**Background**

A university group tests prospecting methods in an indoor bed of lunar soil simulant. It needs a small four-wheeled rover that drives over the bed, maps it, carries instruments and drills into the ground. Students will run and repair it with hand tools. The rover works in air at room temperature, in fine, abrasive dust. Five are needed a year.

**Goals**

- Carry 5 kg of instruments inside the body.
- Drive at 0.2 m/s or more, turn on the spot, and climb a 20° slope of loose soil with the full payload.
- Keep all four wheels on the ground when two diagonally opposite wheels stand on 80 mm rocks.
- Drill at least 60 mm into hard, level ground and draw the tool out again.
- Run for two hours at a mean draw of 60 W.
- See obstacles all round, and see holes ahead before the wheels reach them.

**Constraints**

- Fits a crate of 500 x 450 x 420 mm inside (length, width, height), ready to drive.
- At most 12 kg without instruments.
- At least 50 mm of clearance between the wheels on hard, level ground, with the drill stowed.
- The running gear of each side takes 15 N·m about a crosswise axis.
- It carries the group's own scanning lidar: 83 mm across, 73 mm high, 0.4 kg, 24 V and 16 W, fixed by four M3 threads on a 40 mm square.
- It can be stopped at the rover and by radio. Without power, the laden rover may creep down a 20° slope at no more than 20 mm/s.
- Battery, wheel drives and instruments can be changed with hand tools.
- Cost aim: 18,000 euros a rover in parts and shop work, without the lidar.

---

**What the brief asks of the wheels**

1. **Load cases.** I design for 10 kg of rover and 5 kg of instruments, 147 N in all. On 20° the weight pulls back with 50 N. Soil drag at a fifth of the wheel load adds 28 N. At a 76 mm wheel radius that is 78 × 0.076 / 4 = 1.5 N·m a wheel. Turning on the spot drags the wheels sideways: 0.7 × 147 × 0.143 = 14.7 N·m, which the 340 mm track turns into 1.6 N·m a wheel. If the instruments sit aft, each rear wheel may take 40 % of the slope's pull: 78 × 0.4 × 0.076 = 2.4 N·m. That sizes the drives.

2. **Four driven wheels, no steering.** Steering would add four motors and pivots, and the drives can already force the turn. Six wheels of 152 mm would fill 456 of the 500 mm and need two more drives, which works against the cost aim.

**Keeping four wheels down**

3. **Two rockers and a differential.** With 80 mm rocks under diagonal wheels, a rigid chassis that rests on three wheels holds the fourth 160 mm in the air. So each side is a rocker with wheels 285 mm apart, and the body takes the mean angle. Those rocks swing each rocker by asin(80/285) = 16°; the stops stand at 20°.

4. **Gears inside, not a bar outside.** A bar over the roof would cross the lidar stand and the drill's headroom. Three bought mitre gears of module 1.5 and 24 teeth fit between battery and drill. At 15 N·m the teeth carry 15 / 0.0154 = 980 N. The 4 mm spring pins see 1,000 N on each shear face. A plate ties the four gear blocks together against the gears' thrust.

5. **Hollow pivots.** A 15 mm stainless shaft runs in two 6902 bearings, 65.5 mm between centres. Its 9 mm bore takes both wheel leads, so neither hangs outside. A key sets each rocker so that the body rides 6° nose-down. The forward range finders then meet level ground about 0.8 m ahead, and a hole shows as a longer reading.

6. **Arms.** Laminate tubes, 20 mm outside and 17 inside, are bonded and pinned over welded aluminium stubs. A wheel load of 105 N makes 15 N·m at the pivot and about 36 MPa of bending stress at the tube's root.

**Wheel drives that live in dust**

7. **One motor for six drives.** A 22 mm brushed motor gives 14.5 mN·m continuously. Through 280:1 at about 75 % efficiency that is 3.0 N·m, against the 2.4 needed. At 28 rpm the rover does 0.22 m/s. With 231:1 it would do 0.27, but without power it would creep down firm ground at about 20 mm/s, which is all that the brief allows; 280:1 brings that to 20 × (231/280)² = 14 mm/s. The wheels' drivers are limited to 1.22 A, which holds the peak at 4.5 N·m a wheel. Using this motor for the drill as well serves the cost aim.

8. **Bearings round the gearhead.** Two sealed 30 x 37 x 4 bearings sit on the housing that holds the gearhead, so the motor's shaft carries little but torque. They are just 9 mm apart between centres. I accept that for a drive that lies mostly inside the wheel.

9. **Printed nylon wheels.** Twelve grousers stand 12.5 mm out of the rim, and a diamond mesh lets soil fall through. At 20 wheels a year a mould would not pay, and milling these shapes would take long.

**A drill that sets the height**

10. **Through the belly.** A drill unit 66 mm deep on the tail would make the rover 505 mm long. It stands inside instead, with its top in a box that reaches under the lidar. A 125 mm stroke puts the tip 68 mm into the ground. More depth needs more headroom and a taller lidar stand.

11. **Weak feed on purpose.** With the weight midway between the axles, about 60 N at the auger lifts the rear wheels. A current limit of 0.53 A gives 30 mN·m at the Tr8x2 screw, or about 32 N at the auger if a third of the screw's work arrives there. The auger is 27 mm from the screw and the guide is 25 mm long, so guide friction is perhaps a fifth of the auger's force and part of that loss. The screw locks itself when power fails.

12. **Soil stays below.** When stowed, 28 mm of the 70 mm of flute stand below the belly and the rest lies in a steel bush and casing; only the plain shank passes the felt wiper.

**Shell, power and wiring**

13. **Screwed frames.** A folded shell would be hard to open. Two 10 mm side frames take M2.5 screws in their edges, and floor, roof and ends screw on. Windows in the frames save mass; thin phenolic laminate closes them. The ends slope, so the nose ridge is about 129 mm above the ground and level with the wheel fronts.

14. **Battery and circuits.** 21.6 V × 7.5 Ah = 162 Wh. Six drivers at their limits draw 4 × 1.22 + 1.48 + 0.53 = 6.9 A, behind a 10 A fuse. A relay cuts the motors on a stop, and others short them so that they brake. The aerial sits in the plastic drill box, since the aluminium roof would screen it.

15. **Leads.** Each wheel lead runs from the deck through shaft and arm. A coil in the arm lets the drive come out far enough to unplug.

**Making, at five rovers a year**

- Frames, floor and blocks: 6061, milled from plate. Floor and blocks are dowelled together, which keeps the gears in mesh.
- Hubs, cups and housings: 6061, turned. Shafts and the hardened hubs on the wheel motors' shafts: stainless steel, turned.
- Deck, battery straps and drill guard: 5052 sheet, laser-cut; straps and guard are then bent.
- Panels: laminate, routed flat.
- Wheels, drill box, sensor mount and battery cradle: PA12, printed in powder, with no tooling.
- Bought: gearmotors, gears, bearings, auger, feed screw, battery, computer and sensors.

**Assembly**

1. Weld the stubs, press shafts into hubs, bond and pin the arms.
2. Build each side on the bench with its pivot, stop lug and gear.
3. Lower both sides onto the floor; mesh the idler and fit the tie plate.
4. Fit straps, deck and boards; thread the wheel leads.
5. Fit wheel drives, battery and drill.
6. Close nose, tail and roof; add box, lidar, side panels and wheels.

For service, the lower nose uncovers the battery drawer, whose plug lies behind a side panel, and the lower tail opens the instrument bay. A drive comes out once its wheel and its flange screws are off.

**Check against the brief**

| Target | Verdict |
|---|---|
| 5 kg payload | Met for strength, since 49 N amid a 100 mm strip of the 3 mm floor, 186 mm between its screws, makes about 15 MPa where 6061-T6 yields at 240; missed for space; the bay holds only about 1 litre, so bulky instruments will not fit, and 5 kg in it would be nearly twice as dense as aluminium. Question to the group: how many litres do the instruments fill, and may some ride outside the body, or the crate grow? |
| 0.2 m/s | Met on level ground at the battery's nominal 21.6 V, with 0.22; to be tested on a low battery |
| Turn on the spot | Met for torque; 1.6 N·m a wheel, or 2.2 with soil drag, of 3.0 |
| 20° loose slope | To be tested; a rear wheel may need 2.4 of its 3.0 N·m, and the grip is unknown |
| 80 mm diagonal rocks | Met, 16° of 20° |
| 60 mm drilling depth | Reach met, 68 mm; cutting rate and withdrawal in hard ground to be tested |
| Two hours at 60 W | Met, 162 Wh for 120 |
| All-round view, holes ahead | All-round view met at a distance, since the lidar window stands above everything but its own cap; low obstacles beside or behind, nearer than about a metre, lie under its beams, so the computer must keep them in its map from farther off, and whoever switches the rover on must first clear the ground for a metre all round it; holes to be tested, since the range finders cover only the strip between the wheels and leave the wheel tracks to camera and lidar |
| Crate | Met, 439 x 402 x 376 mm |
| 12 kg | Met, 10 kg |
| 50 mm clearance | Met, 56 mm at the auger's tip, and 55 when each wheel stands on two grousers |
| 15 N·m a side | Gears and pins hold, with about 280 MPa at the tooth roots, where case-hardened steel bears over 400, and 1,000 N on a pin face that bears about 5,600; the glued arm joints are to be tested, and so are shaft and hub joint, since the shaft's wire slot sees 169 of the roughly 200 MPa that it bears in shear, the key alone would press about 200 MPa on aluminium softened by welding, and the knurl must share the load; before release the shaft must be hardened and tempered, and the hub brought back to T6 after welding |
| The group's lidar | Met; four M3 screws on a 40 mm square hold it, and its interface box makes 24 V from the battery, behind a 2 A fuse that passes 43 W for the 16 W needed |
| Stops | Met by radio, missed at the rover; the button is low on the tail, so a moving rover is stopped by radio. The button must move to the roof ahead of the lidar, where aluminium must take the place of the thin laminate, which would give way under a push. Its leads now share the tail's plug on the power board; for the roof to come off, they need a plug of their own, so the board's layout and the leads' way past the others have to be worked out. The model below doesn't have this move, and its release waits for it and for the group's answer on space |
| Creep under 20 mm/s | To be tested; estimate under 7 in loose soil and about 14 on firm ground, with the 280:1 gearheads |
| Dust | Felt, foam and sealed bearings; life to be tested. The closed body also keeps in the heat of the 15 W computer, so its inside temperature in room air has to be worked out |
| Hand-tool service | Met; only screws and plugs hold battery, drives and instruments, and they are reached as told above |
| 18,000 euros | Not costed; one motor type, four drives and no moulds serve it, but parts and shop hours must be priced before release |

design.py (build123d, millimetres) builds the pieces and their assembly, and ends with product, the parts list, where each made piece names the folder of its shop programs. Its other words: bodies: what moves as one, the first standing still; joins: how the copies of a body hold; joints: a tree, each at 0 in the pose drawn; flexible: thin and springy; stops: copies that meet at the end of a range; couples: gears, screws, belts and cables; rolls: how it runs on the floor; order: each copy with the way it comes from, and how far; show: about six seconds of the product at work; along: threaded on before the wire is fixed; digs: goes into the ground; carries: the load of its use; yearly: how many are made in a year; spec: the ratings, loads, sizes and flows of such a product; drives: what moves each axis; tools: tool points with their payload; unit: two parts of one bought reducer or screw; harnesses: wires and cables with their ends, holds and runs, cut to length; tolerances: datums, sizes and fits that matter, by piece. Part 1 of 3:

FILE: design.py
"""Four-wheeled lunar prospecting rover: a faceted body between two geared rockers, with a lidar on the roof and a drill in the belly."""

from collections import defaultdict, namedtuple
from functools import cache
from math import acos, atan2, cos, hypot, pi, radians, sin, tan

from build123d import *


# ---- Body. Its own frame: x across, nose toward -y, z up from the belly.
BELLY_X, END_Y, RIDGE_Y, RIDGE_Z, ROOF_Z, LEAN = 100, 158, 218, 75, 150, 20
SKIN, FLOOR, FRAME, PANEL, SWITCH_PANEL, COVER = 2.5, 3, 10, 1, 2, 1.5  # thicknesses
GASKET, GASKET_W, SEAM = 0.8, 2, 0.55  # foam strips, and the gap that they fill at sill and ridge
SILL_LAP, RIDGE_LAP = 0.6, 0.1  # past the belly's corner and the ridge, so that the strips' ends meet the side frames
SLOPE = hypot(RIDGE_Y - END_Y, RIDGE_Z)
SLOPE_Y, SLOPE_Z = (RIDGE_Y - END_Y) / SLOPE, RIDGE_Z / SLOPE
SIDE = Plane((BELLY_X, 0, 0), (0, 1, 0), (cos(radians(LEAN)), 0, sin(radians(LEAN))))
UPPER = Plane((0, -RIDGE_Y, RIDGE_Z), (1, 0, 0), (0, -SLOPE_Z, SLOPE_Y))
LOWER = Plane((0, -END_Y, 0), (1, 0, 0), (0, -SLOPE_Z, -SLOPE_Y))
ROOF = Plane.XY.offset(ROOF_Z)
PITCH = {2: 0.4, 2.5: 0.45, 3: 0.5, 4: 0.7, 5: 0.8}  # ISO 261 coarse threads
CLEAR = {2: 2.4, 2.5: 2.9, 3: 3.4, 4: 4.5, 5: 5.5}  # ISO 273 medium holes
SEAT_GRIP, PIN_GRIP, BUSH_GRIP = 0.01, 0.02, 0.04  # interference of a ball bearing (ISO 286 M7, k6), a dowel and a bush


def pairs(*points):
    """Each point and its twin across x = 0."""
    return [(side * x, *rest) for x, *rest in points for side in ((1, -1) if x else (1,))]


def fours(*points):
    return pairs(*((x, side * y) for x, y in points for side in (1, -1)))


def symmetric(*points):
    """A closed outline from its half at x > 0."""
    return [*points, *((-x, *rest) for x, *rest in points[::-1])]


def bolt_circle(diameter, angles):
    return [(diameter / 2 * cos(radians(a)), diameter / 2 * sin(radians(a))) for a in angles]


# Outlines and screws on each face of the body: (across, up the slope)
SIDE_PANEL = symmetric((149, 15), (200, 80.5), (146, 149.5))
SIDE_WINDOWS = [[(48, 22), (134, 22), (141, 36), (157, 36), (191, 80.5), (156, 126), (48, 54)], [(42, 70), (132, 130), (124, 140), (12, 140), (12, 86)]]
SIDE_PANEL_SCREWS, SIDE_BORDER_SCREWS = pairs((139, 139), (148, 28)), pairs((182, 52))
UPPER_WINDOW = symmetric((39.5, 18.5), (50, 31.5), (38.5, 77.5), (29.5, 77.5), (17.5, 86.5))
UPPER_PANEL = symmetric((57.8, 16.4), (37, 89.5))
UPPER_EDGE_SCREWS, UPPER_PANEL_SCREWS, BROW_SCREWS = pairs((43.7, 89.5), (64.5, 15.5)), pairs((49, 21.5)), pairs((31.6, 83))
RIDGE_SCREW_X, RIDGE_SCREW_UP, RIDGE_CLEAT = 8, 11.3, (26, 15.3, 15)  # cleat: length, reach up the slope, depth
LOWER_EDGE_SCREWS, LOWER_RIDGE_SCREWS = pairs((71.5, 81.5), (92.5, 6.8)), pairs((RIDGE_SCREW_X, SLOPE - RIDGE_SCREW_UP))
SENSOR_WINDOW = symmetric((45.5, 10.5), (49, 14.7), (79, 14.7), (70, 48.3), (51.3, 48.3, 4), (51.3, 62.3, 4), (65, 65.4), (62, 76.5), (27.3, 76.5),
                          (27.3, 67, 3), (16.5, 67, 3), (16.5, 77.5))
SENSOR_SCREWS = pairs((20.7, 73.3), (56.5, 53), (56.5, 10.5))
TAIL_WINDOW = symmetric((45.5, 10.5), (49, 14.7), (79, 14.7), (62, 76.5), (9, 76.5), (6, 68, 3))
TAIL_SCREWS = pairs((0, 73.3), (56.5, 10.5))
LOWER_PANEL = symmetric((86, 6.5), (65, 80.3))
MAIN_SWITCH, STOP_SWITCH, CHARGE_JACK = (46, 44), (0, 50), (-46, 44)
ROOF_SCREW_X, ROOF_ROWS, BOX_ROWS, PORTAL_ROW, BROW_Y = 42, (-137, -56, -22, 137), (22, 118), 33, 152
ROOF_WINDOW = symmetric((12.5, -133), (12.5, -113.5), (29.5, -113.5), (29.5, -6), (12.5, -6), (12.5, 14))
ROOF_PANEL_SCREWS = pairs((22.5, -123), (22.5, 4))
GROMMET_Y, GROMMET_HOLE = 138, 15
FLOOR_EDGE_SCREWS = fours((93, 137), (93, 80))
STRAP_ROWS, STRAP_BOLT_X, STRAP_SCREW_X = (-70, -124), 77, 50
STRAP_BOLTS, POSTS = pairs(*((STRAP_BOLT_X, y) for y in STRAP_ROWS)), pairs((53, 62), (53, 145))
PAYLOAD_SCREWS = pairs((66, 115), (77, 115), (80, 148))

# ---- Roof: box, lidar stand and lidar, from the roof's top
BOX_X, BOX_Y, BOX_H, BOX_WALL = 30.5, (26, 115), 64.4, 2  # it stands clear under the rear portal's bar
PORTAL_X, PORTAL_Y, PORTAL_H, PORTAL_BAR, PORTAL_LEG, PORTAL_FOOT = 36, 39, 71, 6, 4.5, 2.5
PLATE, PLATE_SCREWS, LIDAR_SCREWS = 3, fours((23, PORTAL_Y)), fours((20, 20))
LIDAR_D, LIDAR_BASE, LIDAR_WINDOW, LIDAR_CAP, LIDAR_FINS, LIDAR_PLUG_Z = 83, 20, 32, 21, 30, 12

# ---- Nose sensors
BAR_X, BAR_Y, BAR_Z = 67, (-185.5, -165), (14.5, 36.5)
POD_X, POD_Y, POD_Z = 15.5, (-207.5, -180), (33, 58)
RANGER_X, RANGER_Y, RANGER_Z, RANGER_EAR = (-46, 0, 46), -170.5, 25, 18  # TFmini: 42 x 15 x 16, holes 36 apart
CAMERA_Z, CAMERA_EAR, PANE, TAPE = 46, 12.9, 1.5, 0.5
RANGER_POCKET, CAMERA_POCKET = (30.6, 15.6), (20.6, 20.6)
PANE_LIP, PANE_LIP_H = 2, 2.4  # hangs under the camera pod, and bears the long pane's tape there

# ---- Rockers. Stations along the pivot and the axles are distances from the middle plane.
PIVOT_Z, ARM, DROOP, RAKE, SWING = 34, 147, 14, 6, 20  # the body rides RAKE nose-down between level rockers
ARM_ANGLES = (-DROOP, 180 + DROOP)
FLANGE_D, FLANGE, FLANGE_UP, FLANGE_LAND = 75, 3, 37.5, 76
FLANGE_SCREWS = bolt_circle(60, range(-45, 226, 45))
BOSS_D, BOSS_SPIGOT, BOSS_BORE, BOSS_X, BOSS_SHOULDER = 44, 34, 23, (60, 108), 68
SHAFT_D, SHAFT_HEAD, SHAFT_BORE, SHAFT_X, WIRE_SLOT = 15, 17, 9, (13.6, 118), (48.5, 61.5)
PIVOT_BEARING, INNER_BEARING_X, OUTER_BEARING_X, WAVE_SPRING = (15, 28, 7), 29.5, 95, 2  # 6902, and its spring's working height
SHAFT_COLLAR, SHAFT_LEAD, KEY, KEY_L, KEY_X, KEY_SEAT, KEYWAY = 19, 3, 3, 10, 112, 1.8, 1.4  # DIN 6885 key
MODULE, TEETH, FACE_WIDTH, GEAR_BACK, GEAR_PIN_X, CROSS_PIN = 1.5, 24, 7.5, 29, 24.7, 4
LUG_X, LUG, LUG_TOP, CROSS_PIN_L, PAD_Y, PAD = 40, 8, 12, 22, 20, 3
BLOCK, BLOCK_HALF, BLOCK_TOP, BLOCK_SCREW, BLOCK_DOWEL, DOWEL, TIE_PLATE = 10, 22, 21, 16, 7, 3, 4
IDLER_Y, IDLER_AFT, IDLER_BLOCK, IDLER_BUSH, ENCODER_EAR = 30, 22, 16, 17, 17.5
SUPPORT, SUPPORT_FOOT, SUPPORT_SCREWS, SUPPORT_DOWELS = 8, (25, 7), pairs((22, 10), (22, 21)), pairs((12, 16))  # (along y, from the inner face)
HUB_BORE, CUP_BORE, CUP_FLOOR, LINER, LINER_LIP, ARM_PIN_HOLE = 22, 26.5, 1.5, 5, 1.2, 2.05
HUB_D, HUB_NECK, HUB_X, CAP_D, CAP, CAP_SPIGOT = 28, 23, (103.5, 110, 141), 36, 2.5, 3
CAP_SCREWS = bolt_circle(31.5, range(0, 360, 90))
ARM_X, TUBE_D, TUBE_BORE, COLLAR, SPIGOT, SADDLE, STUB_BORE, WIRE_HOLE = 123, 20, 17, 1.5, 25, 3.5, 12, 9

# ---- Gearmotors: one motor and encoder behind three planetary heads
MOTOR_D, MOTOR_L, ENCODER_L, MOTOR_PILOT, SOCKET_R, SOCKET_H = 22, 33, 8, 12, 3, 5.4
Gearhead = namedtuple("Gearhead", "ratio d length screw screws shaft flat reach")
WHEEL_GEARHEAD = Gearhead(ratio=280, d=26, length=35, screw=3, screws=tuple(bolt_circle(20, (60, 180, 300))), shaft=8, flat=3, reach=10)
AUGER_GEARHEAD = Gearhead(ratio=44, d=22, length=26, screw=2, screws=tuple(bolt_circle(17, (60, 180, 300))), shaft=6, flat=2.5, reach=14)
FEED_GEARHEAD = AUGER_GEARHEAD._replace(ratio=3.9, length=20)

# ---- Wheel drives
CUP_D, CUP_X, DRIVE_FLANGE_D, JOINT_X = 30, 110, 45, 152.5
DRIVE_DOWEL, *DRIVE_SCREWS = bolt_circle(38, range(0, 360, 45))
HOUSING_D, MOTOR_FACE_X, MOTOR_WALL = 32, 188.5, 2.5  # face and wall
HOUSING_END = MOTOR_FACE_X + MOTOR_WALL
WHEEL_BEARING, WHEEL_BEARING_X, INNER_LAND, OUTER_LAND = (30, 37, 4), (176, 185), 32.2, 35  # 6706
SPACER = WHEEL_BEARING_X[1] - WHEEL_BEARING_X[0] - WHEEL_BEARING[2]
RETAINER_X, RETAINER, RETAINER_GROOVE = WHEEL_BEARING_X[1] + WHEEL_BEARING[2], 0.6, 29  # light snap ring
BARREL_D, BARREL_X, FELT, FELT_GRIP = 41, (174, 187, 191.5), 1.5, 0.1  # the wheel hub's mouth, flange and face
DISC_D, DISC_FLANGE_D, DISC_X, SKIRT_X = 36, 50, (190.5, 193.5), 190
DRIVE_HUB_D, DRIVE_HUB_X, LOCK_X, LOCK_ANGLE = 26, (191.5, 199), 195.8, 90
DISC_SCREWS, WHEEL_SCREWS = bolt_circle(20, range(0, 360, 60)), bolt_circle(44, range(30, 360, 60))
WHEEL_X, WHEEL_W, TIP_R, RIM_R, RIM, NAVE_D = 139, 62, 76, 63.5, 2.5, 56
GROUSERS, GROUSER, SPOKES, SPOKE, GROUSER_TURN = 12, 2.2, 4, 4, 9
MESH_PITCH, MESH_HOLE, MESH_COUNT = (4.5, 6.2), (3.1, 4.3), (5, 9)  # round the rim, across it
AXLE_H = TIP_R * cos(radians(GROUSER_TURN)) + GROUSER / 2 * sin(radians(GROUSER_TURN))
PIVOT_H = AXLE_H + ARM * sin(radians(DROOP))

# ---- Drill, about the middle of the roof box
DRILL_Y, AUGER, FEED, RODS, HOME = 70, (-13, 0), (14, 0), pairs((18, -22)), (0, -22)
AUGER_D, AUGER_L, AUGER_TIP, AUGER_FLAT, FLUTES, STROKE = 8, 210, -28, 3, 70, 125
DRILL_X, DRILL_FRONT, DRILL_BACK, SHELF_BACK, DRILL_CORNER = 26.5, -30, 12, 36, 5
ROD_D, ROD_SOCKET, FOOT, FOOT_SOCKET, CARRIAGE_Z, HEAD_Z, MOTOR_SEAT = 8, 4, 16, 11, 166, (191, 200), 3
FOOT_SCREWS, NUT_SCREWS = pairs((21, -11), (0, 7)), bolt_circle(16, range(45, 360, 90))
SPUR_MODULE, SPUR_TEETH, SPUR_FACE, SPUR_HUB, SPUR_Z, SPUR_SCREW_Z = 0.8, 30, 4, 15, (201, 211), 208
CHUCK_D, CHUCK_Z, CHUCK_SCREW_Z, CHUCK_ROOM, JOURNAL_FLAT = 16, 171, 176.5, 20, 2
CASING_D, CASING_BORE, CASING_Z, WIPER_D, WIPER = 17, 8.5, (12.5, 45), 14, 3
GUARD_X, GUARD_Y, GUARD_FLANGE, GUARD_SCREWS, GUARD_TAB = 32, (-28, 43), (46, 38), pairs((41, -20), (41, 30)), (18, 6, 98)  # tab: place, width, top

# ---- Battery, deck and boards
BATTERY, BATTERY_Y, CRADLE, CRADLE_FLOOR, CRADLE_H, FOAM = (115, 70, 58), -97, 2, 3.5, 18, 4
EAR, EAR_X, DRAWER_SCREW_X, DRAWER_BLOCK_X, DRAWER_BLOCK_H, TONGUE_Y = 4, 74, 68, (63.5, 82), 12, -55
DECK_Z, DECK, DECK_X, DECK_Y, STANDOFF, STRAP, STRAP_W, STRAP_X, STRAP_END = 69, 3, 60, (-184, 162), 8, 1.5, 16, 60.5, 85
DECK_TOP, BOARD_Z, BOARD = DECK_Z + DECK, DECK_Z + STANDOFF, 1.6
CONTROLLER, DRIVER, POWER, BOARD_INSET = (88, 46), (30, 56), (96, 52), 3.5
BOARDS = [("Controller board", CONTROLLER, (0, -97)), *(("Driver board" if x else "Drill driver board", DRIVER, (x, -44)) for x in (31, -31, 0)),
          ("Power board", POWER, (0, 12))]
COMPUTER_Y, COMPUTER_SCREWS, INTERFACE_SCREWS = -155, fours((40, 20)), pairs((35, 0))
ROCKER_WIRES, BUNG_LANE, LOOM_HOLE, DECK_SLOT, DECK_SLOTS = fours((52, 5.5)), 1.7, 6.5, (26, 10), [(52, -42), (-52, -42), (-52, 92)]
# The nets on the pins of the plugs
DRIVER_PINS = ["+3V3", "GND", "A_IN1", "A_IN2", "A_ENC1", "A_ENC2", "B_IN1", "B_IN2", "B_ENC1", "B_ENC2"]
MOTOR_SOCKETS = {"A": "J2", "B": "J4"}
MOTOR_PINS = {motor: [f"{motor}_OUT1", f"{motor}_OUT2", "+3V3", "GND", f"{motor}_ENC1", f"{motor}_ENC2"] for motor in MOTOR_SOCKETS}
SUPPLY_PINS = ["+5V", "GND", "MOTOR_ON", "BAT_SENSE", "STOP_OK", "MOT_SENSE", "PAY_TX", "PAY_RX"]
RANGER_PINS, TAIL_PINS = ["GND", "VRANGE", "SDA", "SCL"], ["VFUSED", "CHARGE", "+12V", "VSYS", "GND", "COIL"]
HOME_PINS, PAYLOAD_PINS = ["+3V3", "GND", "HOME"], ["VPAY", "GND", "PAY_TX", "PAY_RX"]


def board_holes(size):
    return fours((size[0] / 2 - BOARD_INSET, size[1] / 2 - BOARD_INSET))


def half_width(z):
    return BELLY_X - z * tan(radians(LEAN))


# ---- Sketches and cutters that many pieces share
UP, DOWN, CUT = (Align.CENTER, Align.CENTER, Align.MIN), (Align.CENTER, Align.CENTER, Align.MAX), Mode.SUBTRACT


def outline(points, radius=0, plane=Plane.XY):
    """A polygon with rounded corners; a third number gives a corner its own radius."""
    if sum(a[0] * b[1] - a[1] * b[0] for a, b in zip(points, [*points[1:], points[0]])) < 0:
        points = points[::-1]
    with BuildSketch(plane, mode=Mode.PRIVATE) as sketch:
        Polygon(*(p[:2] for p in points), align=None)
        for x, y, *own in points:
            if size := own[0] if own else radius:
                fillet(sketch.vertices().sort_by_distance((x, y, 0))[0], size)
    return sketch.sketch


def oblong(xs, ys, radius=0, plane=Plane.XY):
    return outline([(xs[0], ys[0]), (xs[1], ys[0]), (xs[1], ys[1]), (xs[0], ys[1])], radius, plane)


def half_section(*corners, start=0):
    """The section of a turned piece from (diameter, station) corners; a third number is a chamfer."""
    spots, points = [Vector(c[0] / 2, c[1] - start) for c in corners], []
    for k, (spot, corner) in enumerate(zip(spots, corners)):
        beside = (spots[k - 1], spots[(k + 1) % len(spots)])
        points += [spot + (other - spot).normalized() * corner[2] for other in beside] if len(corner) > 2 else [spot]
    return outline([(p.X, p.Y) for p in points], plane=Plane.XZ)


@cache
def tap_hole(size, depth):
    """A blind tapped hole along -z, with the tap drill's run-out and point."""
    core, bottom = size - PITCH[size], -depth - 3 * PITCH[size]
    with BuildPart(mode=Mode.PRIVATE) as hole:
        revolve(half_section((0, 0), (size, 0), (size, -depth), (core, -depth), (core, bottom), (0, bottom - 0.3 * core)), Axis.Z)
    return hole.part


def sunk_hole(size, depth):
    """A clearance hole along -z with the countersink of an ISO 10642 head."""
    head = 2.24 * size
    with BuildPart(mode=Mode.PRIVATE) as hole:
        revolve(half_section((0, 0), (head, 0), (CLEAR[size], (CLEAR[size] - head) / 2), (CLEAR[size], -depth), (0, -depth)), Axis.Z)
    return hole.part


def spots(frame, points, z=0):
    frame = frame.location if isinstance(frame, Plane) else frame
    return [frame * Pos(x, y, z) for x, y in points]


def radial(angle, radius, z):
    """On a cylinder about z, looking outward."""
    return Rot(0, 0, angle) * Pos(radius, 0, z) * Rot(0, 90, 0)


OVER, ENDS = Rot(180, 0, 0), (Rot(0, 0, 0), Rot(0, 0, 180))
PIVOT_AXIS = Plane((0, 0, PIVOT_Z), (0, 1, 0), (1, 0, 0)).location
EDGE_TAP = 6.5


@cache
def hull():
    """The body's skin as one solid; frames and roof are cut from it."""
    with BuildPart(mode=Mode.PRIVATE) as body:
        extrude(outline(symmetric((END_Y, 0), (RIDGE_Y, RIDGE_Z), (END_Y, ROOF_Z)), plane=Plane.YZ), BELLY_X, both=True)
        extrude(outline(symmetric((BELLY_X, 0), (half_width(ROOF_Z), ROOF_Z)), plane=Plane.XZ), RIDGE_Y, both=True, mode=Mode.INTERSECT)
    return body.part


def inner_profile():
    """The side view inside floor, roof and end frames: (y, z)."""
    ridge = RIDGE_Y - SKIN / SLOPE_Z
    return symmetric(*((ridge - abs(z - RIDGE_Z) * SLOPE_Y / SLOPE_Z, z) for z in (FLOOR, RIDGE_Z, ROOF_Z - SKIN)))


def side_frame_taps():
    """The mouths of the tapped holes round a side frame's edge, in its own frame."""
    rows = sorted({side * y for y in (*ROOF_ROWS, *BOX_ROWS, PORTAL_ROW) for side in (1, -1)})
    mouths = spots(ROOF, [(ROOF_SCREW_X, y) for y in rows], -SKIN) + [at * OVER for at in spots(Plane.XY, FLOOR_EDGE_SCREWS, FLOOR)]
    mouths += [end * at for end in ENDS for at in spots(UPPER, UPPER_EDGE_SCREWS, -SKIN) + spots(LOWER, LOWER_EDGE_SCREWS, -SKIN)]
    return [SIDE.location.inverse() * at for at in mouths if at.position.X > 0]


def floor_fixings():
    """Where blocks and supports meet the floor: M4 screws, M3 screws and dowels."""
    on_blocks = lambda off: fours((INNER_BEARING_X + BLOCK / 2, off)) + pairs((off, IDLER_AFT + IDLER_BLOCK / 2), (off, -IDLER_Y - IDLER_BLOCK / 2))
    on_support = lambda points: pairs(*((BOSS_X[0] + out, y) for y, out in points))
    return on_blocks(BLOCK_SCREW), on_support(SUPPORT_SCREWS), on_support(SUPPORT_DOWELS) + on_blocks(BLOCK_DOWEL)


# ---- Shell
def side_panel_outline(gap=0):
    with BuildSketch(mode=Mode.PRIVATE) as sketch:
        add(outline(SIDE_PANEL))
        with Locations((0, FLANGE_UP)):
            Circle(FLANGE_LAND / 2, mode=CUT)
        fillet([v for v in sketch.vertices() if abs(v.Y - FLANGE_UP) > 1], 2)
        if gap:
            offset(amount=gap)
    return sketch.sketch


@cache
def make_side_frame():
    with BuildPart() as frame:
        extrude(SIDE.to_local_coords(outline(inner_profile(), plane=Plane.YZ)), BELLY_X)
        Box(3 * RIDGE_Y, 3 * ROOF_Z, FRAME, align=DOWN, mode=Mode.INTERSECT)
        extrude(side_panel_outline(0.25), -PANEL, mode=CUT)
        for window in SIDE_WINDOWS:
            for side in (1, -1):
                extrude(outline([(side * u, w) for u, w in window], 5.5), -FRAME, mode=CUT)
        with Locations(SIDE.location.inverse() * PIVOT_AXIS):
            Cylinder(BOSS_D / 2 + 0.4, BOSS_X[1], align=UP, mode=CUT)
        with Locations(*SIDE_PANEL_SCREWS, *SIDE_BORDER_SCREWS, *((u, FLANGE_UP + w) for u, w in FLANGE_SCREWS)):
            Hole(2.5 / 2)
        with Locations(*side_frame_taps()):
            add(tap_hole(2.5, EDGE_TAP), mode=CUT)
    return frame.part


def plate(sketch, thickness, *patterns):
    """A flat piece under z = 0; each pattern is a hole's diameter and its places."""
    with BuildPart() as piece:
        extrude(sketch, -thickness)
        for diameter, points in patterns:
            with Locations(*points):
                Hole(diameter / 2)
    return piece.part


@cache
def make_side_panel():
    return plate(side_panel_outline(), PANEL, (CLEAR[3], SIDE_PANEL_SCREWS))


@cache
def make_floor():
    m4, m3, dowels = floor_fixings()
    drill = lambda points: [(x, DRILL_Y + y) for x, y in points]
    with BuildPart() as floor:
        extrude(outline(symmetric(*((half_width(FLOOR) - 0.2, y) for y in (-END_Y - 2, END_Y + 2))), 1), FLOOR)
        for diameter, points in ((CLEAR[2.5], FLOOR_EDGE_SCREWS), (CLEAR[3], m3), (CLEAR[4], m4 + drill(FOOT_SCREWS)), (CLEAR[5], STRAP_BOLTS + POSTS),
                                 (DOWEL, dowels), (CLINCH_HOLE[3], PAYLOAD_SCREWS), (AUGER_BUSH + 0.5, drill([AUGER])), (BUSH_D, drill([FEED]))):
            with Locations(*points):
                Hole(diameter / 2)
    return floor.part


@cache
def make_front_belly_cover():
    return plate(oblong((-85, 85), (-152, -48), 4), COVER, (CLEAR[5], STRAP_BOLTS))


@cache
def make_rear_belly_cover():
    return plate(oblong((-61, 61), (42, 153), 4), COVER, (CLEAR[5], POSTS), (AUGER_D + 2, [(x, DRILL_Y + y) for x, y in (AUGER, *FOOT_SCREWS)]))


@cache
def make_roof():
    with BuildPart() as roof:
        add(ROOF.to_local_coords(hull()))
        split(bisect_by=Plane.XY.offset(-SKIN), keep=Keep.TOP)
        extrude(outline(ROOF_WINDOW, 2.5), -SKIN, mode=CUT)
        extrude(oblong((BOX_WALL - BOX_X, BOX_X - BOX_WALL), (BOX_Y[0] + BOX_WALL, BOX_Y[1] - BOX_WALL), 2.5), -SKIN, mode=CUT)
        with Locations(*pairs(*((ROOF_SCREW_X, y) for y in (*ROOF_ROWS, *BOX_ROWS))), *fours((ROOF_SCREW_X, PORTAL_ROW), (BROW_SCREWS[0][0], BROW_Y)),
                       *ROOF_PANEL_SCREWS):
            Hole(CLEAR[2.5] / 2)
        with Locations((0, GROMMET_Y)):
            Hole(GROMMET_HOLE / 2)
    return roof.part


@cache
def make_roof_panel():
    return plate(oblong((-34, 34), (-138, 19), 2), PANEL, (CLEAR[2.5], ROOF_PANEL_SCREWS))


@cache
def make_upper_frame():
    with BuildPart() as frame:
        add(UPPER.to_local_coords(hull()))
        split(bisect_by=Plane.XY.offset(-SKIN), keep=Keep.TOP)
        split(bisect_by=Plane(UPPER.location.inverse() * ROOF.offset(-SKIN).location), keep=Keep.BOTTOM)
        extrude(outline(UPPER_WINDOW, 2.2), -SKIN, mode=CUT)
        with Locations(*UPPER_EDGE_SCREWS, *UPPER_PANEL_SCREWS, *BROW_SCREWS, *pairs((RIDGE_SCREW_X, RIDGE_SCREW_UP))):
            Hole(CLEAR[2.5] / 2)
    return frame.part


@cache
def make_upper_panel():
    return plate(outline(UPPER_PANEL, 2), PANEL, (CLEAR[2.5], UPPER_PANEL_SCREWS + BROW_SCREWS))


def lower_frame(window, screws):
    """It stands on the floor and tucks under the upper frame; its sides are square."""
    edge = [(half_width(up * SLOPE_Z + SKIN * SLOPE_Y), up) for up in (0, SLOPE)]
    with BuildPart() as frame:
        extrude(outline(symmetric(*edge)), -SKIN)
        split(bisect_by=Plane(LOWER.location.inverse() * UPPER.offset(-SKIN - SEAM).location), keep=Keep.BOTTOM)
        split(bisect_by=Plane(LOWER.location.inverse() * Pos(0, 0, FLOOR + SEAM)), keep=Keep.TOP)
        extrude(outline(window, 2.2), -SKIN, mode=CUT)
        with Locations(*LOWER_EDGE_SCREWS, *LOWER_RIDGE_SCREWS, *screws):
            Hole(CLEAR[2.5] / 2)
    return frame.part


@cache
def make_sensor_frame():
    return lower_frame(SENSOR_WINDOW, SENSOR_SCREWS)


@cache
def make_tail_frame():
    return lower_frame(TAIL_WINDOW, TAIL_SCREWS)


def gasket(z):
    half = round(half_width(z) - 1.5)
    return plate(oblong((-half, half), (0, GASKET_W)), GASKET)


@cache
def make_sill_gasket():
    return gasket(FLOOR)


@cache
def make_ridge_gasket():
    return gasket(RIDGE_Z)


@cache
def make_sensor_panel():
    with BuildSketch() as sheet:
        add(outline(LOWER_PANEL, 2))
        add(outline(symmetric((BAR_X + 0.8, 15), (BAR_X + 0.8, 45.6), (POD_X + 0.8, 45.6), (POD_X + 0.8, 73.1)), 1.7), mode=CUT)
    return plate(sheet.sketch, PANEL, (CLEAR[2.5], SENSOR_SCREWS))


@cache
def make_tail_panel():
    with BuildSketch() as sheet:
        add(outline(LOWER_PANEL, 2))
        with Locations(MAIN_SWITCH):
            Circle(20.2 / 2, mode=CUT)  # round rocker switch
    return plate(sheet.sketch, SWITCH_PANEL, (CLEAR[2.5], TAIL_SCREWS), (16.2, [STOP_SWITCH]), (8.2, [CHARGE_JACK]))


def ridge_cleat_section():
    """From the inner corner of the ridge: (inward, up)."""
    leg = RIDGE_CLEAT[1] - SKIN * SLOPE_Y / SLOPE_Z
    half = [(SLOPE_Y, SLOPE_Z), (leg * SLOPE_Y, leg * SLOPE_Z), (RIDGE_CLEAT[2], (leg - RIDGE_CLEAT[2] * SLOPE_Y) / SLOPE_Z)]
    return [*((y, -z) for y, z in half), *half[::-1]]


RIDGE_CORNER, BROW_CORNER, BROW_L = Pos(0, SKIN / SLOPE_Z - RIDGE_Y, RIDGE_Z), Pos(0, -BROW_Y, ROOF_Z - SKIN), 70


def ridge_cleat_taps():
    return [RIDGE_CORNER.inverse() * at for at in spots(UPPER, pairs((RIDGE_SCREW_X, RIDGE_SCREW_UP)), -SKIN) + spots(LOWER, LOWER_RIDGE_SCREWS, -SKIN)]


def brow_cleat_section():
    front = BROW_Y - END_Y - SKIN * SLOPE_Y / SLOPE_Z + (SKIN + PANEL) / SLOPE_Z
    toe = front - 15 * SLOPE_Y / SLOPE_Z
    return [(front, 0), (toe, -15), (toe, -19), (4, -19), (4, 0)]


def brow_cleat_taps():
    return [BROW_CORNER.inverse() * at for at in spots(UPPER, BROW_SCREWS, -SKIN - PANEL) + spots(ROOF, [(x, -BROW_Y) for x, _ in BROW_SCREWS], -SKIN)]


def cleat(section, length, taps):
    with BuildPart() as bar:
        extrude(outline(section, plane=Plane.YZ), length / 2, both=True)
        with Locations(*taps):
            add(tap_hole(2.5, EDGE_TAP), mode=CUT)
    return bar.part


@cache
def make_ridge_cleat():
    return cleat(ridge_cleat_section(), RIDGE_CLEAT[0], ridge_cleat_taps())


@cache
def make_brow_cleat():
    return cleat(brow_cleat_section(), BROW_L, brow_cleat_taps())


# ---- Nose sensors and roof fittings
MOUNT, MOUNT_FLANGE = Pos(0, -END_Y, 0), 3
FACING_AFT = Rot(-90, 0, 0)


@cache
def make_sensor_mount():
    behind_panel = Plane(MOUNT.inverse() * LOWER.offset(-SKIN - PANEL).location)
    with BuildPart() as mount:
        extrude(outline(symmetric((74, 6.5), (74, 40), (62, 79)), 3, behind_panel), -MOUNT_FLANGE)
        with Locations(*spots(behind_panel, SENSOR_SCREWS)):
            Hole(CLEAR[3] / 2)
        for x, ys, zs in ((BAR_X, BAR_Y, BAR_Z), (POD_X, POD_Y, POD_Z)):
            extrude(oblong((-x, x), zs, 2.5, Plane.XZ.offset(-END_Y - ys[1])), ys[1] - ys[0])
        with BuildSketch(Plane(MOUNT.inverse() * Pos(0, RANGER_Y, RANGER_Z) * FACING_AFT)):
            SlotCenterToCenter(2 * (RANGER_X[-1] + RANGER_EAR), 7)  # takes the range finders' ears, and follows their round ends
        extrude(amount=8, mode=CUT)
        seats = [((x, RANGER_Y, RANGER_Z), RANGER_POCKET, RANGER_EAR, BAR_Y) for x in RANGER_X] + [((0, POD_Y[1], CAMERA_Z), CAMERA_POCKET, CAMERA_EAR, POD_Y)]
        for seat, pocket, ear, ys in seats:
            with Locations(MOUNT.inverse() * Pos(*seat) * FACING_AFT):
                Box(*pocket, 2 * (ys[1] - ys[0]), mode=CUT)
                with Locations(*pairs((ear, 0))):
                    Cylinder(1.7 / 2, 7, align=DOWN, mode=CUT)
        with Locations(MOUNT.inverse() * Pos(0, BAR_Y[0], POD_Z[0])):
            Box(2 * POD_X, PANE_LIP, PANE_LIP_H, align=(Align.CENTER, Align.MIN, Align.MAX))
    return mount.part


def range_finder_face():
    low, high, notch = BAR_Z[0] - RANGER_Z, BAR_Z[1] - RANGER_Z - 0.3, POD_Z[0] - RANGER_Z - 0.4
    return outline(symmetric((BAR_X, low), (BAR_X, high), (POD_X + 0.5, high, 1), (POD_X + 0.5, notch, 1)), 2.5)


@cache
def make_range_finder_window():
    return plate(range_finder_face(), PANE)


@cache
def make_window_tape():  # lets the long pane grow on its mount
    with BuildSketch() as mouths:
        with Locations(*((x, 0) for x in RANGER_X)):
            Rectangle(*RANGER_POCKET)
        with Locations((0, POD_Z[0] - RANGER_Z)):
            Rectangle(2 * POD_X, PANE_LIP_H, align=(Align.CENTER, Align.MAX), mode=CUT)
    with BuildSketch() as sheet:
        add(range_finder_face())
        add(mouths.sketch, mode=CUT)
    return plate(sheet.sketch, TAPE)


@cache
def make_camera_window():
    return plate(oblong((-POD_X, POD_X), [z - CAMERA_Z for z in POD_Z], 2.5), PANE)


@cache
def make_roof_box():
    ys = [y - DRILL_Y for y in BOX_Y]
    with BuildPart() as box:
        extrude(oblong((-BOX_X, BOX_X), ys, 3), BOX_H)
        fillet(box.edges().group_by(Axis.Z)[-1], 1.5)
        extrude(oblong((-45, 45), (ys[0] - 7.5, ys[1] + 7), 2), BOX_WALL)
        extrude(oblong((BOX_WALL - BOX_X, BOX_X - BOX_WALL), (ys[0] + BOX_WALL, ys[1] - BOX_WALL), 1), BOX_H - BOX_WALL, mode=CUT)
        for side in (1, -1):  # room for the lidar stand's feet
            extrude(oblong((side * (BOX_X + 0.4), side * 46), (PORTAL_ROW - 4.6 - DRILL_Y, PORTAL_Y + 3.6 - DRILL_Y)), BOX_WALL, mode=CUT)
        with Locations(*pairs(*((ROOF_SCREW_X, y - DRILL_Y) for y in BOX_ROWS))):
            Hole(3.1 / 2)
    return box.part


PORTAL_TOE, PORTAL_DEPTH = 45.4, PORTAL_Y - PORTAL_ROW + 4


@cache
def make_lidar_portal():
    """Drawn lying: y is its height, and its feet reach along +z."""
    inner = PORTAL_X - PORTAL_LEG
    with BuildPart() as portal:
        extrude(outline(symmetric((inner, PORTAL_H - PORTAL_BAR, 1.6), (inner, 0), (PORTAL_TOE, 0), (PORTAL_TOE, PORTAL_FOOT), (PORTAL_X, PORTAL_FOOT, 1.6),
                                  (PORTAL_X, PORTAL_H))), PORTAL_BAR / 2, both=True)  # round inside corners
        for side in (1, -1):
            extrude(oblong((side * inner, side * PORTAL_TOE), (0, PORTAL_FOOT)), PORTAL_DEPTH)
        with Locations(*(Pos(x, 0, PORTAL_Y - PORTAL_ROW) * FACING_AFT for x in (ROOF_SCREW_X, -ROOF_SCREW_X))):
            Hole(CLEAR[2.5] / 2)
        with Locations(*(Pos(x, PORTAL_H, 0) * FACING_AFT for x, y in PLATE_SCREWS if y > 0)):
            Hole(2.5 / 2)
    return portal.part


@cache
def make_lidar_plate():
    with BuildSketch() as sheet:
        Circle(49)
        Rectangle(87, 85, mode=Mode.INTERSECT)
        with PolarLocations(0, 4):
            add(outline([(8, 0), (31, -23), (31, 23)], 3.5), mode=CUT)
    return plate(sheet.sketch, PLATE, (CLEAR[2.5], PLATE_SCREWS), (CLEAR[3], LIDAR_SCREWS))


# ---- Pivots and differential
FLANGE_SEAT = SIDE.location * Pos(0, FLANGE_UP, 0)


@cache
def make_pivot_flange():
    with BuildPart() as flange:
        Cylinder(FLANGE_D / 2, FLANGE, align=UP)
        with Locations(FLANGE_SEAT.inverse() * PIVOT_AXIS):
            Cylinder(BOSS_D / 2 + 0.1, BOSS_X[1], align=UP, mode=CUT)
        with Locations(*FLANGE_SCREWS):
            Hole(CLEAR[2.5] / 2)
    return flange.part


@cache
def make_pivot_boss():
    """Its bearing slides in the seat; a wave spring behind it takes up the end play of the whole pivot."""
    (inner, outer), seat, spigot, floor = BOSS_X, PIVOT_BEARING[1] + 0.02, BOSS_SPIGOT - 0.04, OUTER_BEARING_X - WAVE_SPRING
    with BuildPart() as boss:
        revolve(half_section((BOSS_BORE, inner, 0.5), (spigot, inner, 1), (spigot, BOSS_SHOULDER), (BOSS_D, BOSS_SHOULDER, 0.5), (BOSS_D, outer, 0.8),
                             (seat, outer, 0.5), (seat, floor), (BOSS_BORE, floor), start=inner), Axis.Z)
    return boss.part


STAND = PIVOT_Z - FLOOR


def underfoot(points):
    """Hole mouths on the sole of a block that is drawn about its bore: (x, z)."""
    return [Pos(x, -STAND, z) * Rot(90, 0, 0) for x, z in points]


@cache
def make_pivot_support():
    length, height = SUPPORT_FOOT
    with BuildPart() as support:
        extrude(outline(symmetric((27, -STAND), (27, 8, 6), (14, 21.5, 6))), SUPPORT)
        extrude(oblong((-27, 27), (-STAND, height - STAND)), length)
        Hole(BOSS_SPIGOT / 2)
        for size, points in ((3, SUPPORT_SCREWS), (DOWEL - PIN_GRIP, SUPPORT_DOWELS)):
            with Locations(*underfoot(points)):
                Cylinder(size / 2, height, align=DOWN, mode=CUT)
    return support.part


BLOCK_TAP, ENCODER_TAP, DOWEL_DEPTH = 8.5, 7, 7


def crown_taps(thickness):
    return [Pos(x, BLOCK_TOP, z) * FACING_AFT for x, z in pairs((BLOCK_SCREW, thickness / 2))]


def pillow_block(thickness, *bore):
    with BuildPart(mode=Mode.PRIVATE) as block:
        extrude(oblong((-BLOCK_HALF, BLOCK_HALF), (-STAND, BLOCK_TOP)), thickness)
        revolve(half_section((0, 0), *bore, (0, thickness)), Axis.Z, mode=CUT)
        with Locations(*underfoot(pairs((BLOCK_SCREW, thickness / 2))), *crown_taps(thickness)):
            add(tap_hole(4, BLOCK_TAP), mode=CUT)
        with Locations(*underfoot(pairs((BLOCK_DOWEL, thickness / 2)))):
            Cylinder((DOWEL - PIN_GRIP) / 2, DOWEL_DEPTH, align=DOWN, mode=CUT)
    return block.part


@cache
def make_bearing_block():
    seat, width = PIVOT_BEARING[1] - SEAT_GRIP, PIVOT_BEARING[2]
    return pillow_block(BLOCK, (seat + 0.8, 0), (seat, 0.4), (seat, width), (25, width), (25, BLOCK))


@cache
def make_idler_block():
    with BuildPart() as block:
        add(pillow_block(IDLER_BLOCK, (IDLER_BUSH + 0.8, 0), (IDLER_BUSH, 0.4), (IDLER_BUSH, IDLER_BLOCK - 0.4), (IDLER_BUSH + 0.8, IDLER_BLOCK)))
        with Locations(*pairs((ENCODER_EAR, 0, IDLER_BLOCK))):
            add(tap_hole(2.5, ENCODER_TAP), mode=CUT)
    return block.part


@cache
def make_differential_plate():
    """It ties the four blocks together against the thrust of the gears."""
    side = INNER_BEARING_X + BLOCK
    corners = symmetric((BLOCK_HALF, -IDLER_Y - IDLER_BLOCK), (side, -BLOCK_HALF), (side, BLOCK_HALF), (BLOCK_HALF, IDLER_AFT + IDLER_BLOCK))
    return plate(outline(corners, 3), TIE_PLATE, (CLEAR[4], floor_fixings()[0]))


def across_shaft(station):
    return Pos(0, 0, station) * FACING_AFT


HEAD_X = OUTER_BEARING_X + PIVOT_BEARING[2]


@cache
def make_pivot_shaft():
    """The key enters the hub before the knurl bites, and the hub stops on the collar."""
    (inner, outer), head, lead = SHAFT_X, SHAFT_HEAD + 0.05, SHAFT_HEAD - 0.05
    with BuildPart() as shaft:
        revolve(half_section((0, inner), (SHAFT_D, inner, 0.6), (SHAFT_D, HEAD_X), (SHAFT_COLLAR, HEAD_X), (SHAFT_COLLAR, HUB_X[0]), (head, HUB_X[0]),
                             (head, outer - SHAFT_LEAD - 0.3), (lead, outer - SHAFT_LEAD), (lead, outer, 0.6), (SHAFT_BORE, outer, 1),
                             (SHAFT_BORE, WIRE_SLOT[0] + 2), (0, WIRE_SLOT[0] + 2 - SHAFT_BORE / 2 * tan(radians(20))), start=inner), Axis.Z)
        with BuildSketch(Plane(across_shaft(KEY_X - inner)).offset(SHAFT_HEAD / 2 - KEY_SEAT)):
            SlotOverall(KEY_L, KEY, rotation=90)
        extrude(amount=KEY, mode=CUT)
        with BuildSketch(Plane(across_shaft(sum(WIRE_SLOT) / 2 - inner))):
            SlotOverall(WIRE_SLOT[1] - WIRE_SLOT[0], 7.5, rotation=90)
        extrude(amount=SHAFT_D, mode=CUT)
        with Locations(across_shaft(GEAR_PIN_X - inner), across_shaft(LUG_X + LUG / 2 - inner)):
            Hole(CROSS_PIN / 2)
    return shaft.part


IDLER_START, IDLER_CLIP, IDLER_END = -IDLER_AFT - 12, 1.2 - IDLER_AFT, IDLER_Y + IDLER_BLOCK + 5


@cache
def make_idler_shaft():
    (seat, depth), journal, groove = MAGNET_SEAT, SHAFT_D - 0.04, IDLER_CLIP + 1.35  # DIN 6799 size 12
    with BuildPart() as shaft:
        revolve(half_section((0, IDLER_START), (journal, IDLER_START, 0.6), (journal, IDLER_CLIP), (12, IDLER_CLIP), (12, groove), (journal, groove),
                             (journal, IDLER_END, 0.5), (seat, IDLER_END), (seat, IDLER_END - depth), (0, IDLER_END - depth), start=IDLER_START), Axis.Z)
        with Locations(across_shaft(GEAR_PIN_X - IDLER_START)):
            Hole(CROSS_PIN / 2)
    return shaft.part


@cache
def make_stop_lug():
    """Either sole lands flat on its pad at the end of the rocker's swing."""
    sole = [Vector(y, PAD - STAND).rotate(Axis.Z, SWING) for y in (-2, PAD_Y + 6)]
    with BuildPart() as lug:
        extrude(outline(symmetric(*((p.X, p.Y) for p in sole), (8, LUG_TOP)), 2), LUG)
        with Locations((0, 0, LUG)):
            CounterSinkHole(SHAFT_D / 2 + 0.02, SHAFT_D / 2 + 0.42, counter_sink_angle=90)
        with Locations(across_shaft(LUG / 2)):
            Hole(CROSS_PIN / 2)
    return lug.part


@cache
def make_stop_pad():
    return plate(oblong((-4, 4), (-7, 7), 1), PAD)


def ring(outer, inner, height):
    with BuildPart() as piece:
        Cylinder(outer / 2, height, align=UP)
        Hole(inner / 2)
    return piece.part


@cache
def make_pivot_seal():  # the hub's neck squeezes it by a fifth
    return ring(PIVOT_BEARING[1], HUB_NECK - 1.3, 4)


# ---- Rockers and drives
KEYWAY_CORNERS = [tuple(Vector(corner).rotate(Axis.Z, RAKE))[:2] for corner in symmetric((KEY / 2 + 0.01, 0), (KEY / 2 + 0.01, SHAFT_HEAD / 2 + KEYWAY))]


@cache
def make_left_rocker_hub():
    """The keyway sets the body's rake."""
    neck, inner, outer = HUB_X
    with BuildPart() as hub:
        revolve(half_section((SHAFT_HEAD, neck, 0.4), (HUB_NECK, neck, 0.5), (HUB_NECK, inner), (HUB_D, inner, 0.5), (HUB_D, outer - 4),
                             (CAP_D, outer - 4, 0.3), (CAP_D, outer, 0.3), (HUB_BORE, outer, 0.4), (HUB_BORE, SHAFT_X[1]), (SHAFT_HEAD, SHAFT_X[1]),
                             start=neck), Axis.Z)
        with Locations(*(radial(a, 0, ARM_X - neck) for a in ARM_ANGLES)):
            Cylinder(WIRE_HOLE / 2, HUB_D, align=UP, mode=CUT)
        with Locations(*spots(Plane.XY, CAP_SCREWS, outer - neck)):
            Cylinder(2 / 2, 4, align=DOWN, mode=CUT)
        extrude(outline(KEYWAY_CORNERS), SHAFT_X[1] - neck, mode=CUT)
    return hub.part


@cache
def make_right_rocker_hub():
    with BuildPart() as hub:
        mirror(make_left_rocker_hub(), Plane.YZ)
    return hub.part


@cache
def make_hub_cap():
    with BuildPart() as cap:
        revolve(half_section((0, -CAP_SPIGOT), (HUB_BORE - 0.1, -CAP_SPIGOT, 0.4), (HUB_BORE - 0.1, 0), (CAP_D, 0), (CAP_D, CAP, 0.4), (0, CAP)), Axis.Z)
        with Locations(*CAP_SCREWS):
            Hole(CLEAR[2] / 2)
    return cap.part


def arm_stub(barrel):
    """A spigot for the arm's tube, coped to a barrel that lies along y."""
    shoulder, spigot = barrel / 2 + COLLAR, TUBE_BORE - 0.25
    with BuildPart() as stub:
        revolve(half_section((STUB_BORE, barrel / 2 - SADDLE), (TUBE_D, barrel / 2 - SADDLE), (TUBE_D, shoulder), (spigot, shoulder),
                             (spigot, shoulder + SPIGOT, 0.6), (STUB_BORE, shoulder + SPIGOT, 0.5)), Axis.Z)
        Cylinder(barrel / 2, barrel, rotation=(90, 0, 0), mode=CUT)
        with Locations(across_shaft(shoulder + SPIGOT / 2)):
            Hole(ARM_PIN_HOLE / 2)
    return stub.part


@cache
def make_hub_stub():
    return arm_stub(HUB_D)


@cache
def make_cup_stub():
    return arm_stub(CUP_D)


TUBE_L = ARM - (HUB_D + CUP_D) / 2 - 2 * COLLAR
ARM_PINS = (SPIGOT / 2, TUBE_L - SPIGOT / 2)


@cache
def make_rocker_arm():
    """A pin through each end keeps the axle parallel to the pivot while the glue sets."""
    with BuildPart() as arm:
        Cylinder(TUBE_D / 2, TUBE_L, align=UP)
        Hole(TUBE_BORE / 2)
        with Locations(*map(across_shaft, ARM_PINS)):
            Hole(ARM_PIN_HOLE / 2)
    return arm.part


CUP_FLANGE, HOUSING_FLANGE, RECESS, DOWEL_SOCKET = 2.5, 5, 3.2, 2.04


@cache
def make_motor_cup():
    back, pilot = JOINT_X - CUP_FLANGE, CUP_D - 0.05
    with BuildPart() as cup:
        revolve(half_section((0, CUP_X), (CUP_D, CUP_X, 0.6), (CUP_D, back), (DRIVE_FLANGE_D, back, 0.3), (DRIVE_FLANGE_D, JOINT_X, 0.3), (pilot, JOINT_X),
                             (pilot, JOINT_X + 2, 0.3), (CUP_BORE, JOINT_X + 2), (CUP_BORE, CUP_X + CUP_FLOOR), (0, CUP_X + CUP_FLOOR), start=CUP_X), Axis.Z)
        with Locations(radial(0, 0, ARM_X - CUP_X)):
            Cylinder(STUB_BORE / 2, CUP_D, align=UP, mode=CUT)
        for size, points in ((CLEAR[2], DRIVE_SCREWS), (2.2, [DRIVE_DOWEL])):
            with Locations(*points):
                Hole(size / 2)
    return cup.part


@cache
def make_bearing_housing():
    """The gearhead lies inside it, and the wheel's bearings sit round its end, between a shoulder and a retaining ring."""
    front, seat, groove = JOINT_X + HOUSING_FLANGE, WHEEL_BEARING[0] + SEAT_GRIP, RETAINER_X + RETAINER + 0.05
    with BuildPart() as housing:
        revolve(half_section((CUP_D, JOINT_X, 0.3), (DRIVE_FLANGE_D, JOINT_X, 0.3), (DRIVE_FLANGE_D, front, 0.3), (HOUSING_D, front),
                             (HOUSING_D, WHEEL_BEARING_X[0], 0.3), (seat, WHEEL_BEARING_X[0]), (seat, RETAINER_X), (RETAINER_GROOVE, RETAINER_X),
                             (RETAINER_GROOVE, groove), (seat, groove), (seat, HOUSING_END, 0.3), (MOTOR_PILOT, HOUSING_END), (MOTOR_PILOT, MOTOR_FACE_X),
                             (CUP_BORE, MOTOR_FACE_X), (CUP_BORE, JOINT_X + RECESS), (CUP_D, JOINT_X + RECESS), start=JOINT_X), Axis.Z)
        for size, points in ((2, DRIVE_SCREWS), (DOWEL_SOCKET, [DRIVE_DOWEL])):
            with Locations(*points):
                Hole(size / 2)
        with Locations(*spots(Plane.XY, WHEEL_GEARHEAD.screws, HOUSING_END - JOINT_X)):
            add(sunk_hole(WHEEL_GEARHEAD.screw, MOTOR_WALL), mode=CUT)
    return housing.part


@cache
def make_bearing_spacer():  # between the inner rings
    return ring(INNER_LAND, WHEEL_BEARING[0] + 0.1, SPACER)


@cache
def make_wheel_hub():
    """A bearing goes in from each end, as far as the land between them."""
    (mouth, back, face), seat, land = BARREL_X, WHEEL_BEARING[1] - SEAT_GRIP, WHEEL_BEARING_X[1]
    with BuildPart() as hub:
        revolve(half_section((seat, mouth, 0.3), (BARREL_D, mouth, 0.5), (BARREL_D, back), (DISC_FLANGE_D, back, 0.3), (DISC_FLANGE_D, face, 0.3),
                             (seat, face, 0.3), (seat, land), (OUTER_LAND, land), (OUTER_LAND, land - SPACER), (seat, land - SPACER), start=mouth), Axis.Z)
        with Locations(*WHEEL_SCREWS):
            Hole(2.5 / 2)
    return hub.part

def flatted(diameter, flat):
    with BuildSketch(mode=Mode.PRIVATE) as sketch:
        Circle(diameter / 2)
        with PolarLocations(flat + diameter / 2, 1, LOCK_ANGLE):
            Rectangle(diameter, diameter, mode=CUT)
    return sketch.sketch


BROACH_PLAY, LOCK_HOLE = 0.04, 4.2


@cache
def make_drive_hub():
    """The hardened flat in its bore carries the torque, and a set screw takes up the play."""
    inner, outer = DRIVE_HUB_X
    with BuildPart() as hub:
        revolve(half_section((0, inner), (DRIVE_HUB_D - 0.06, inner, 0.3), (DRIVE_HUB_D - 0.06, outer, 0.3), (0, outer), start=inner), Axis.Z)
        extrude(flatted(WHEEL_GEARHEAD.shaft + BROACH_PLAY, WHEEL_GEARHEAD.flat + BROACH_PLAY / 2), outer - inner, mode=CUT)
        with Locations(*DISC_SCREWS):
            Hole(2.5 / 2)
        with Locations(radial(LOCK_ANGLE, 0, LOCK_X - inner)):
            Cylinder(4 / 2, DRIVE_HUB_D, align=UP, mode=CUT)
    return hub.part


@cache
def make_hub_disc():
    (inner, seat), outer, face, spigot = DISC_X, WHEEL_X + WHEEL_W, BARREL_X[2], WHEEL_BEARING[1] - 0.2
    with BuildPart() as disc:
        revolve(half_section((HOUSING_D + 1, inner), (spigot, inner, 0.3), (spigot, face), (DISC_FLANGE_D, face, 0.3), (DISC_FLANGE_D, seat, 0.3),
                             (DISC_D, seat), (DISC_D, outer, 0.4), (0, outer), (0, DRIVE_HUB_X[1]), (DRIVE_HUB_D, DRIVE_HUB_X[1]),
                             (DRIVE_HUB_D, HOUSING_END + 1, 0.4), (HOUSING_D + 1, HOUSING_END + 1), start=inner), Axis.Z)
        with Locations(*spots(Plane.XY, DISC_SCREWS, outer - inner)):
            add(sunk_hole(2.5, 3), mode=CUT)
        with Locations(*WHEEL_SCREWS):
            Hole(CLEAR[2.5] / 2)
        with Locations(radial(LOCK_ANGLE, 0, LOCK_X - inner)):
            Cylinder(LOCK_HOLE / 2, DISC_D, align=UP, mode=CUT)
    return disc.part


@cache
def make_wheel_seal():  # soft felt that only brushes the housing, ahead of the sealed bearings
    return ring(WHEEL_BEARING[1] - 0.05, HOUSING_D - 2 * FELT_GRIP, FELT)


WHEEL_COUNTERBORE = 2.7


@cache
def make_wheel():
    seat, skirt, inside = DISC_X[1] - WHEEL_X, SKIRT_X - WHEEL_X, RIM_R - RIM
    at_radius = lambda sketch, r: [v for v in sketch.vertices() if abs(hypot(v.X, v.Y) - r) < 0.01]
    with BuildSketch() as tread:
        Circle(RIM_R)
        with PolarLocations(RIM_R, GROUSERS):
            Rectangle(2 * (TIP_R - RIM_R) + 2, GROUSER)
        fillet(at_radius(tread, RIM_R), 4)
        Circle(inside, mode=CUT)
    with BuildSketch() as gaps:
        Circle(inside + 0.5)
        Circle(NAVE_D / 2 - 0.5, mode=CUT)
        with PolarLocations(RIM_R / 2, SPOKES):
            Rectangle(RIM_R, SPOKE, mode=CUT)
        fillet(at_radius(gaps, NAVE_D / 2 - 0.5), 10)
        fillet(at_radius(gaps, inside + 0.5), 3)
    with BuildPart() as spokes:
        revolve(half_section((NAVE_D - 3, skirt), (NAVE_D, skirt), (2 * inside + 0.6, 33), (2 * inside + 0.6, 47), (NAVE_D, WHEEL_W - 1),
                             (NAVE_D - 3, WHEEL_W - 1)), Axis.Z)
        extrude(gaps.sketch, WHEEL_W, mode=CUT)
    with BuildPart() as mesh:
        with BuildSketch(Plane((inside - 2, 0, WHEEL_W / 2), (0, 1, 0), (1, 0, 0))):
            for fewer in (0, 1):
                with GridLocations(*MESH_PITCH, *(n - fewer for n in MESH_COUNT)):
                    Polygon((MESH_HOLE[0] / 2, 0), (0, MESH_HOLE[1] / 2), (-MESH_HOLE[0] / 2, 0), (0, -MESH_HOLE[1] / 2))
        extrude(amount=RIM + 3)
    with BuildPart() as wheel:
        extrude(tread.sketch, WHEEL_W)
        revolve(outline([(0, 0), (TIP_R, 0, 3.5), (TIP_R, WHEEL_W, 3.5), (0, WHEEL_W)], plane=Plane.XZ), Axis.Z, mode=Mode.INTERSECT)
        revolve(half_section((DISC_FLANGE_D + 0.6, skirt), (NAVE_D, skirt), (NAVE_D, WHEEL_W, 0.8), (DISC_D + 0.4, WHEEL_W), (DISC_D + 0.4, seat, 0.5),
                             (DISC_FLANGE_D + 0.6, seat)), Axis.Z)
        add(spokes.part)
        with Locations(*spots(Plane.XY, WHEEL_SCREWS, WHEEL_W)):
            CounterBoreHole(CLEAR[2.5] / 2, 2.6, WHEEL_COUNTERBORE)
        with PolarLocations(0, GROUSERS, 180 / GROUSERS):
            add(mesh.part, mode=CUT)
    return wheel.part


# ---- Drill
DRILL_BEARING, BEARING_LAND = (5, 16, 5), 13  # 625
BUSH_D, AUGER_BUSH, BUSH_L, FEED_BUSH = 12, 15, 12, 8  # ISO 2795 guide and feed bushes, DIN 179 auger bush
ROD_Z = (FLOOR + FOOT - FOOT_SOCKET, HEAD_Z[0] + ROD_SOCKET)
SPINDLE_JOURNAL, SPINDLE_LIP_Z = DRILL_BEARING[0] + SEAT_GRIP / 2, HEAD_Z[1] - 1
SPINDLE_SEAT = DRILL_BEARING[1] + 0.02  # both outer rings are bonded in it with retaining compound, against the auger's pull
SPINDLE_BEARING_Z = (SPINDLE_LIP_Z - 2 * DRILL_BEARING[2], SPINDLE_LIP_Z - DRILL_BEARING[2])
SHELF_CORNER, HEAD_GAP, MAGNET_SEAT = (-0.5, -13), 1.5, (6.1, 3)


def about(centre, points):
    return [(centre[0] + x, centre[1] + y) for x, y in points]


AUGER_MOTOR, FEED_MOTOR = about((0, SPUR_MODULE * SPUR_TEETH), (AUGER, FEED))
AUGER_MOTOR_SEAT, FEED_MOTOR_SEAT = Pos(*AUGER_MOTOR) * Rot(0, 0, 90), Pos(*FEED_MOTOR)  # shafts up; the sockets look aft and to the left


def drill_block():
    return oblong((-DRILL_X, DRILL_X), (DRILL_FRONT, DRILL_BACK), DRILL_CORNER)


@cache
def make_drill_foot():
    with BuildPart() as foot:
        extrude(drill_block(), FOOT)
        with Locations(AUGER):
            Hole((AUGER_BUSH - BUSH_GRIP) / 2)
        with Locations(Pos(*FEED) * OVER):
            CounterBoreHole(BUSH_D / 2, (DRILL_BEARING[1] - SEAT_GRIP) / 2, DRILL_BEARING[2])
        with Locations(*spots(Plane.XY, RODS, FOOT)):
            Cylinder(ROD_D / 2 + 0.01, FOOT_SOCKET, align=DOWN, mode=CUT)
        with Locations(*(at * OVER for at in spots(Plane.XY, RODS))):
            add(sunk_hole(4, FOOT), mode=CUT)
        with Locations(*(at * OVER for at in spots(Plane.XY, FOOT_SCREWS))):
            add(tap_hole(4, BLOCK_TAP), mode=CUT)
    return foot.part


CHUCK_KEY_HOLE = Pos(*AUGER) * radial(180, DRILL_X + AUGER[0], CHUCK_SCREW_Z - CARRIAGE_Z)


@cache
def make_drill_carriage():
    """A guide block; its raised half bears the spindle, and the auger's motor hangs from a shelf behind it."""
    (block, top), lower, seat = (z - CARRIAGE_Z for z in HEAD_Z), SPINDLE_BEARING_Z[0], SPINDLE_SEAT
    shelf = oblong((-DRILL_X, SHELF_CORNER[0]), (SHELF_CORNER[1], SHELF_BACK), DRILL_CORNER)
    with BuildPart() as spindle_bore:
        revolve(half_section((0, CARRIAGE_Z), (CHUCK_ROOM, CARRIAGE_Z), (CHUCK_ROOM, lower), (seat, lower), (seat, SPINDLE_LIP_Z),
                             (BEARING_LAND, SPINDLE_LIP_Z), (BEARING_LAND, HEAD_Z[1]), (0, HEAD_Z[1]), start=CARRIAGE_Z), Axis.Z)
    with BuildPart() as carriage:
        extrude(drill_block(), block)
        with BuildSketch():
            add(drill_block())
            add(shelf, mode=Mode.INTERSECT)
        extrude(amount=top)
        with BuildSketch(Plane.XY.offset(top)):
            add(shelf)
        extrude(amount=-MOTOR_SEAT)
        for size, points in ((BUSH_D, RODS), (10.5, [FEED]), (MOTOR_PILOT, [AUGER_MOTOR])):
            with Locations(*points):
                Hole(size / 2)
        with Locations(AUGER):
            add(spindle_bore.part, mode=CUT)
        with Locations(CHUCK_KEY_HOLE):
            Cylinder(CLEAR[4] / 2, CHUCK_ROOM / 2, align=DOWN, mode=CUT)
        with Locations((*HOME, block)):
            Cylinder(MAGNET_SEAT[0] / 2, MAGNET_SEAT[1], align=DOWN, mode=CUT)
        with Locations(*(at * OVER for at in spots(Pos(*FEED), NUT_SCREWS))):
            add(tap_hole(3, EDGE_TAP), mode=CUT)
        with Locations(*spots(AUGER_MOTOR_SEAT, AUGER_GEARHEAD.screws, top)):
            add(sunk_hole(AUGER_GEARHEAD.screw, MOTOR_SEAT), mode=CUT)
    return carriage.part


@cache
def make_drill_head():
    """It joins the rods and reaches aft beside the stowed carriage, to the feed screw and its motor."""
    height, inner, notch = HEAD_Z[1] - HEAD_Z[0], SHELF_CORNER[0] + HEAD_GAP, SHELF_CORNER[1] - HEAD_GAP
    with BuildPart() as head:
        extrude(outline([(-DRILL_X, DRILL_FRONT), (DRILL_X, DRILL_FRONT), (DRILL_X, SHELF_BACK), (inner, SHELF_BACK), (inner, notch, DRILL_CORNER + HEAD_GAP),
                         (-DRILL_X, notch)], DRILL_CORNER), height)
        extrude(oblong((-DRILL_X, DRILL_X), (DRILL_BACK, SHELF_BACK)), height - MOTOR_SEAT, mode=CUT)
        for size, at in ((FEED_BUSH, FEED), (MOTOR_PILOT, FEED_MOTOR), (5, HOME)):
            with Locations(at):
                Hole(size / 2)
        with Locations(*spots(FEED_MOTOR_SEAT, FEED_GEARHEAD.screws, height)):
            add(sunk_hole(FEED_GEARHEAD.screw, MOTOR_SEAT), mode=CUT)
        with Locations(*RODS):
            Cylinder(ROD_D / 2 + 0.01, ROD_SOCKET, align=UP, mode=CUT)
        with Locations(*spots(Plane.XY, RODS, height)):
            add(sunk_hole(4, height), mode=CUT)
    return head.part
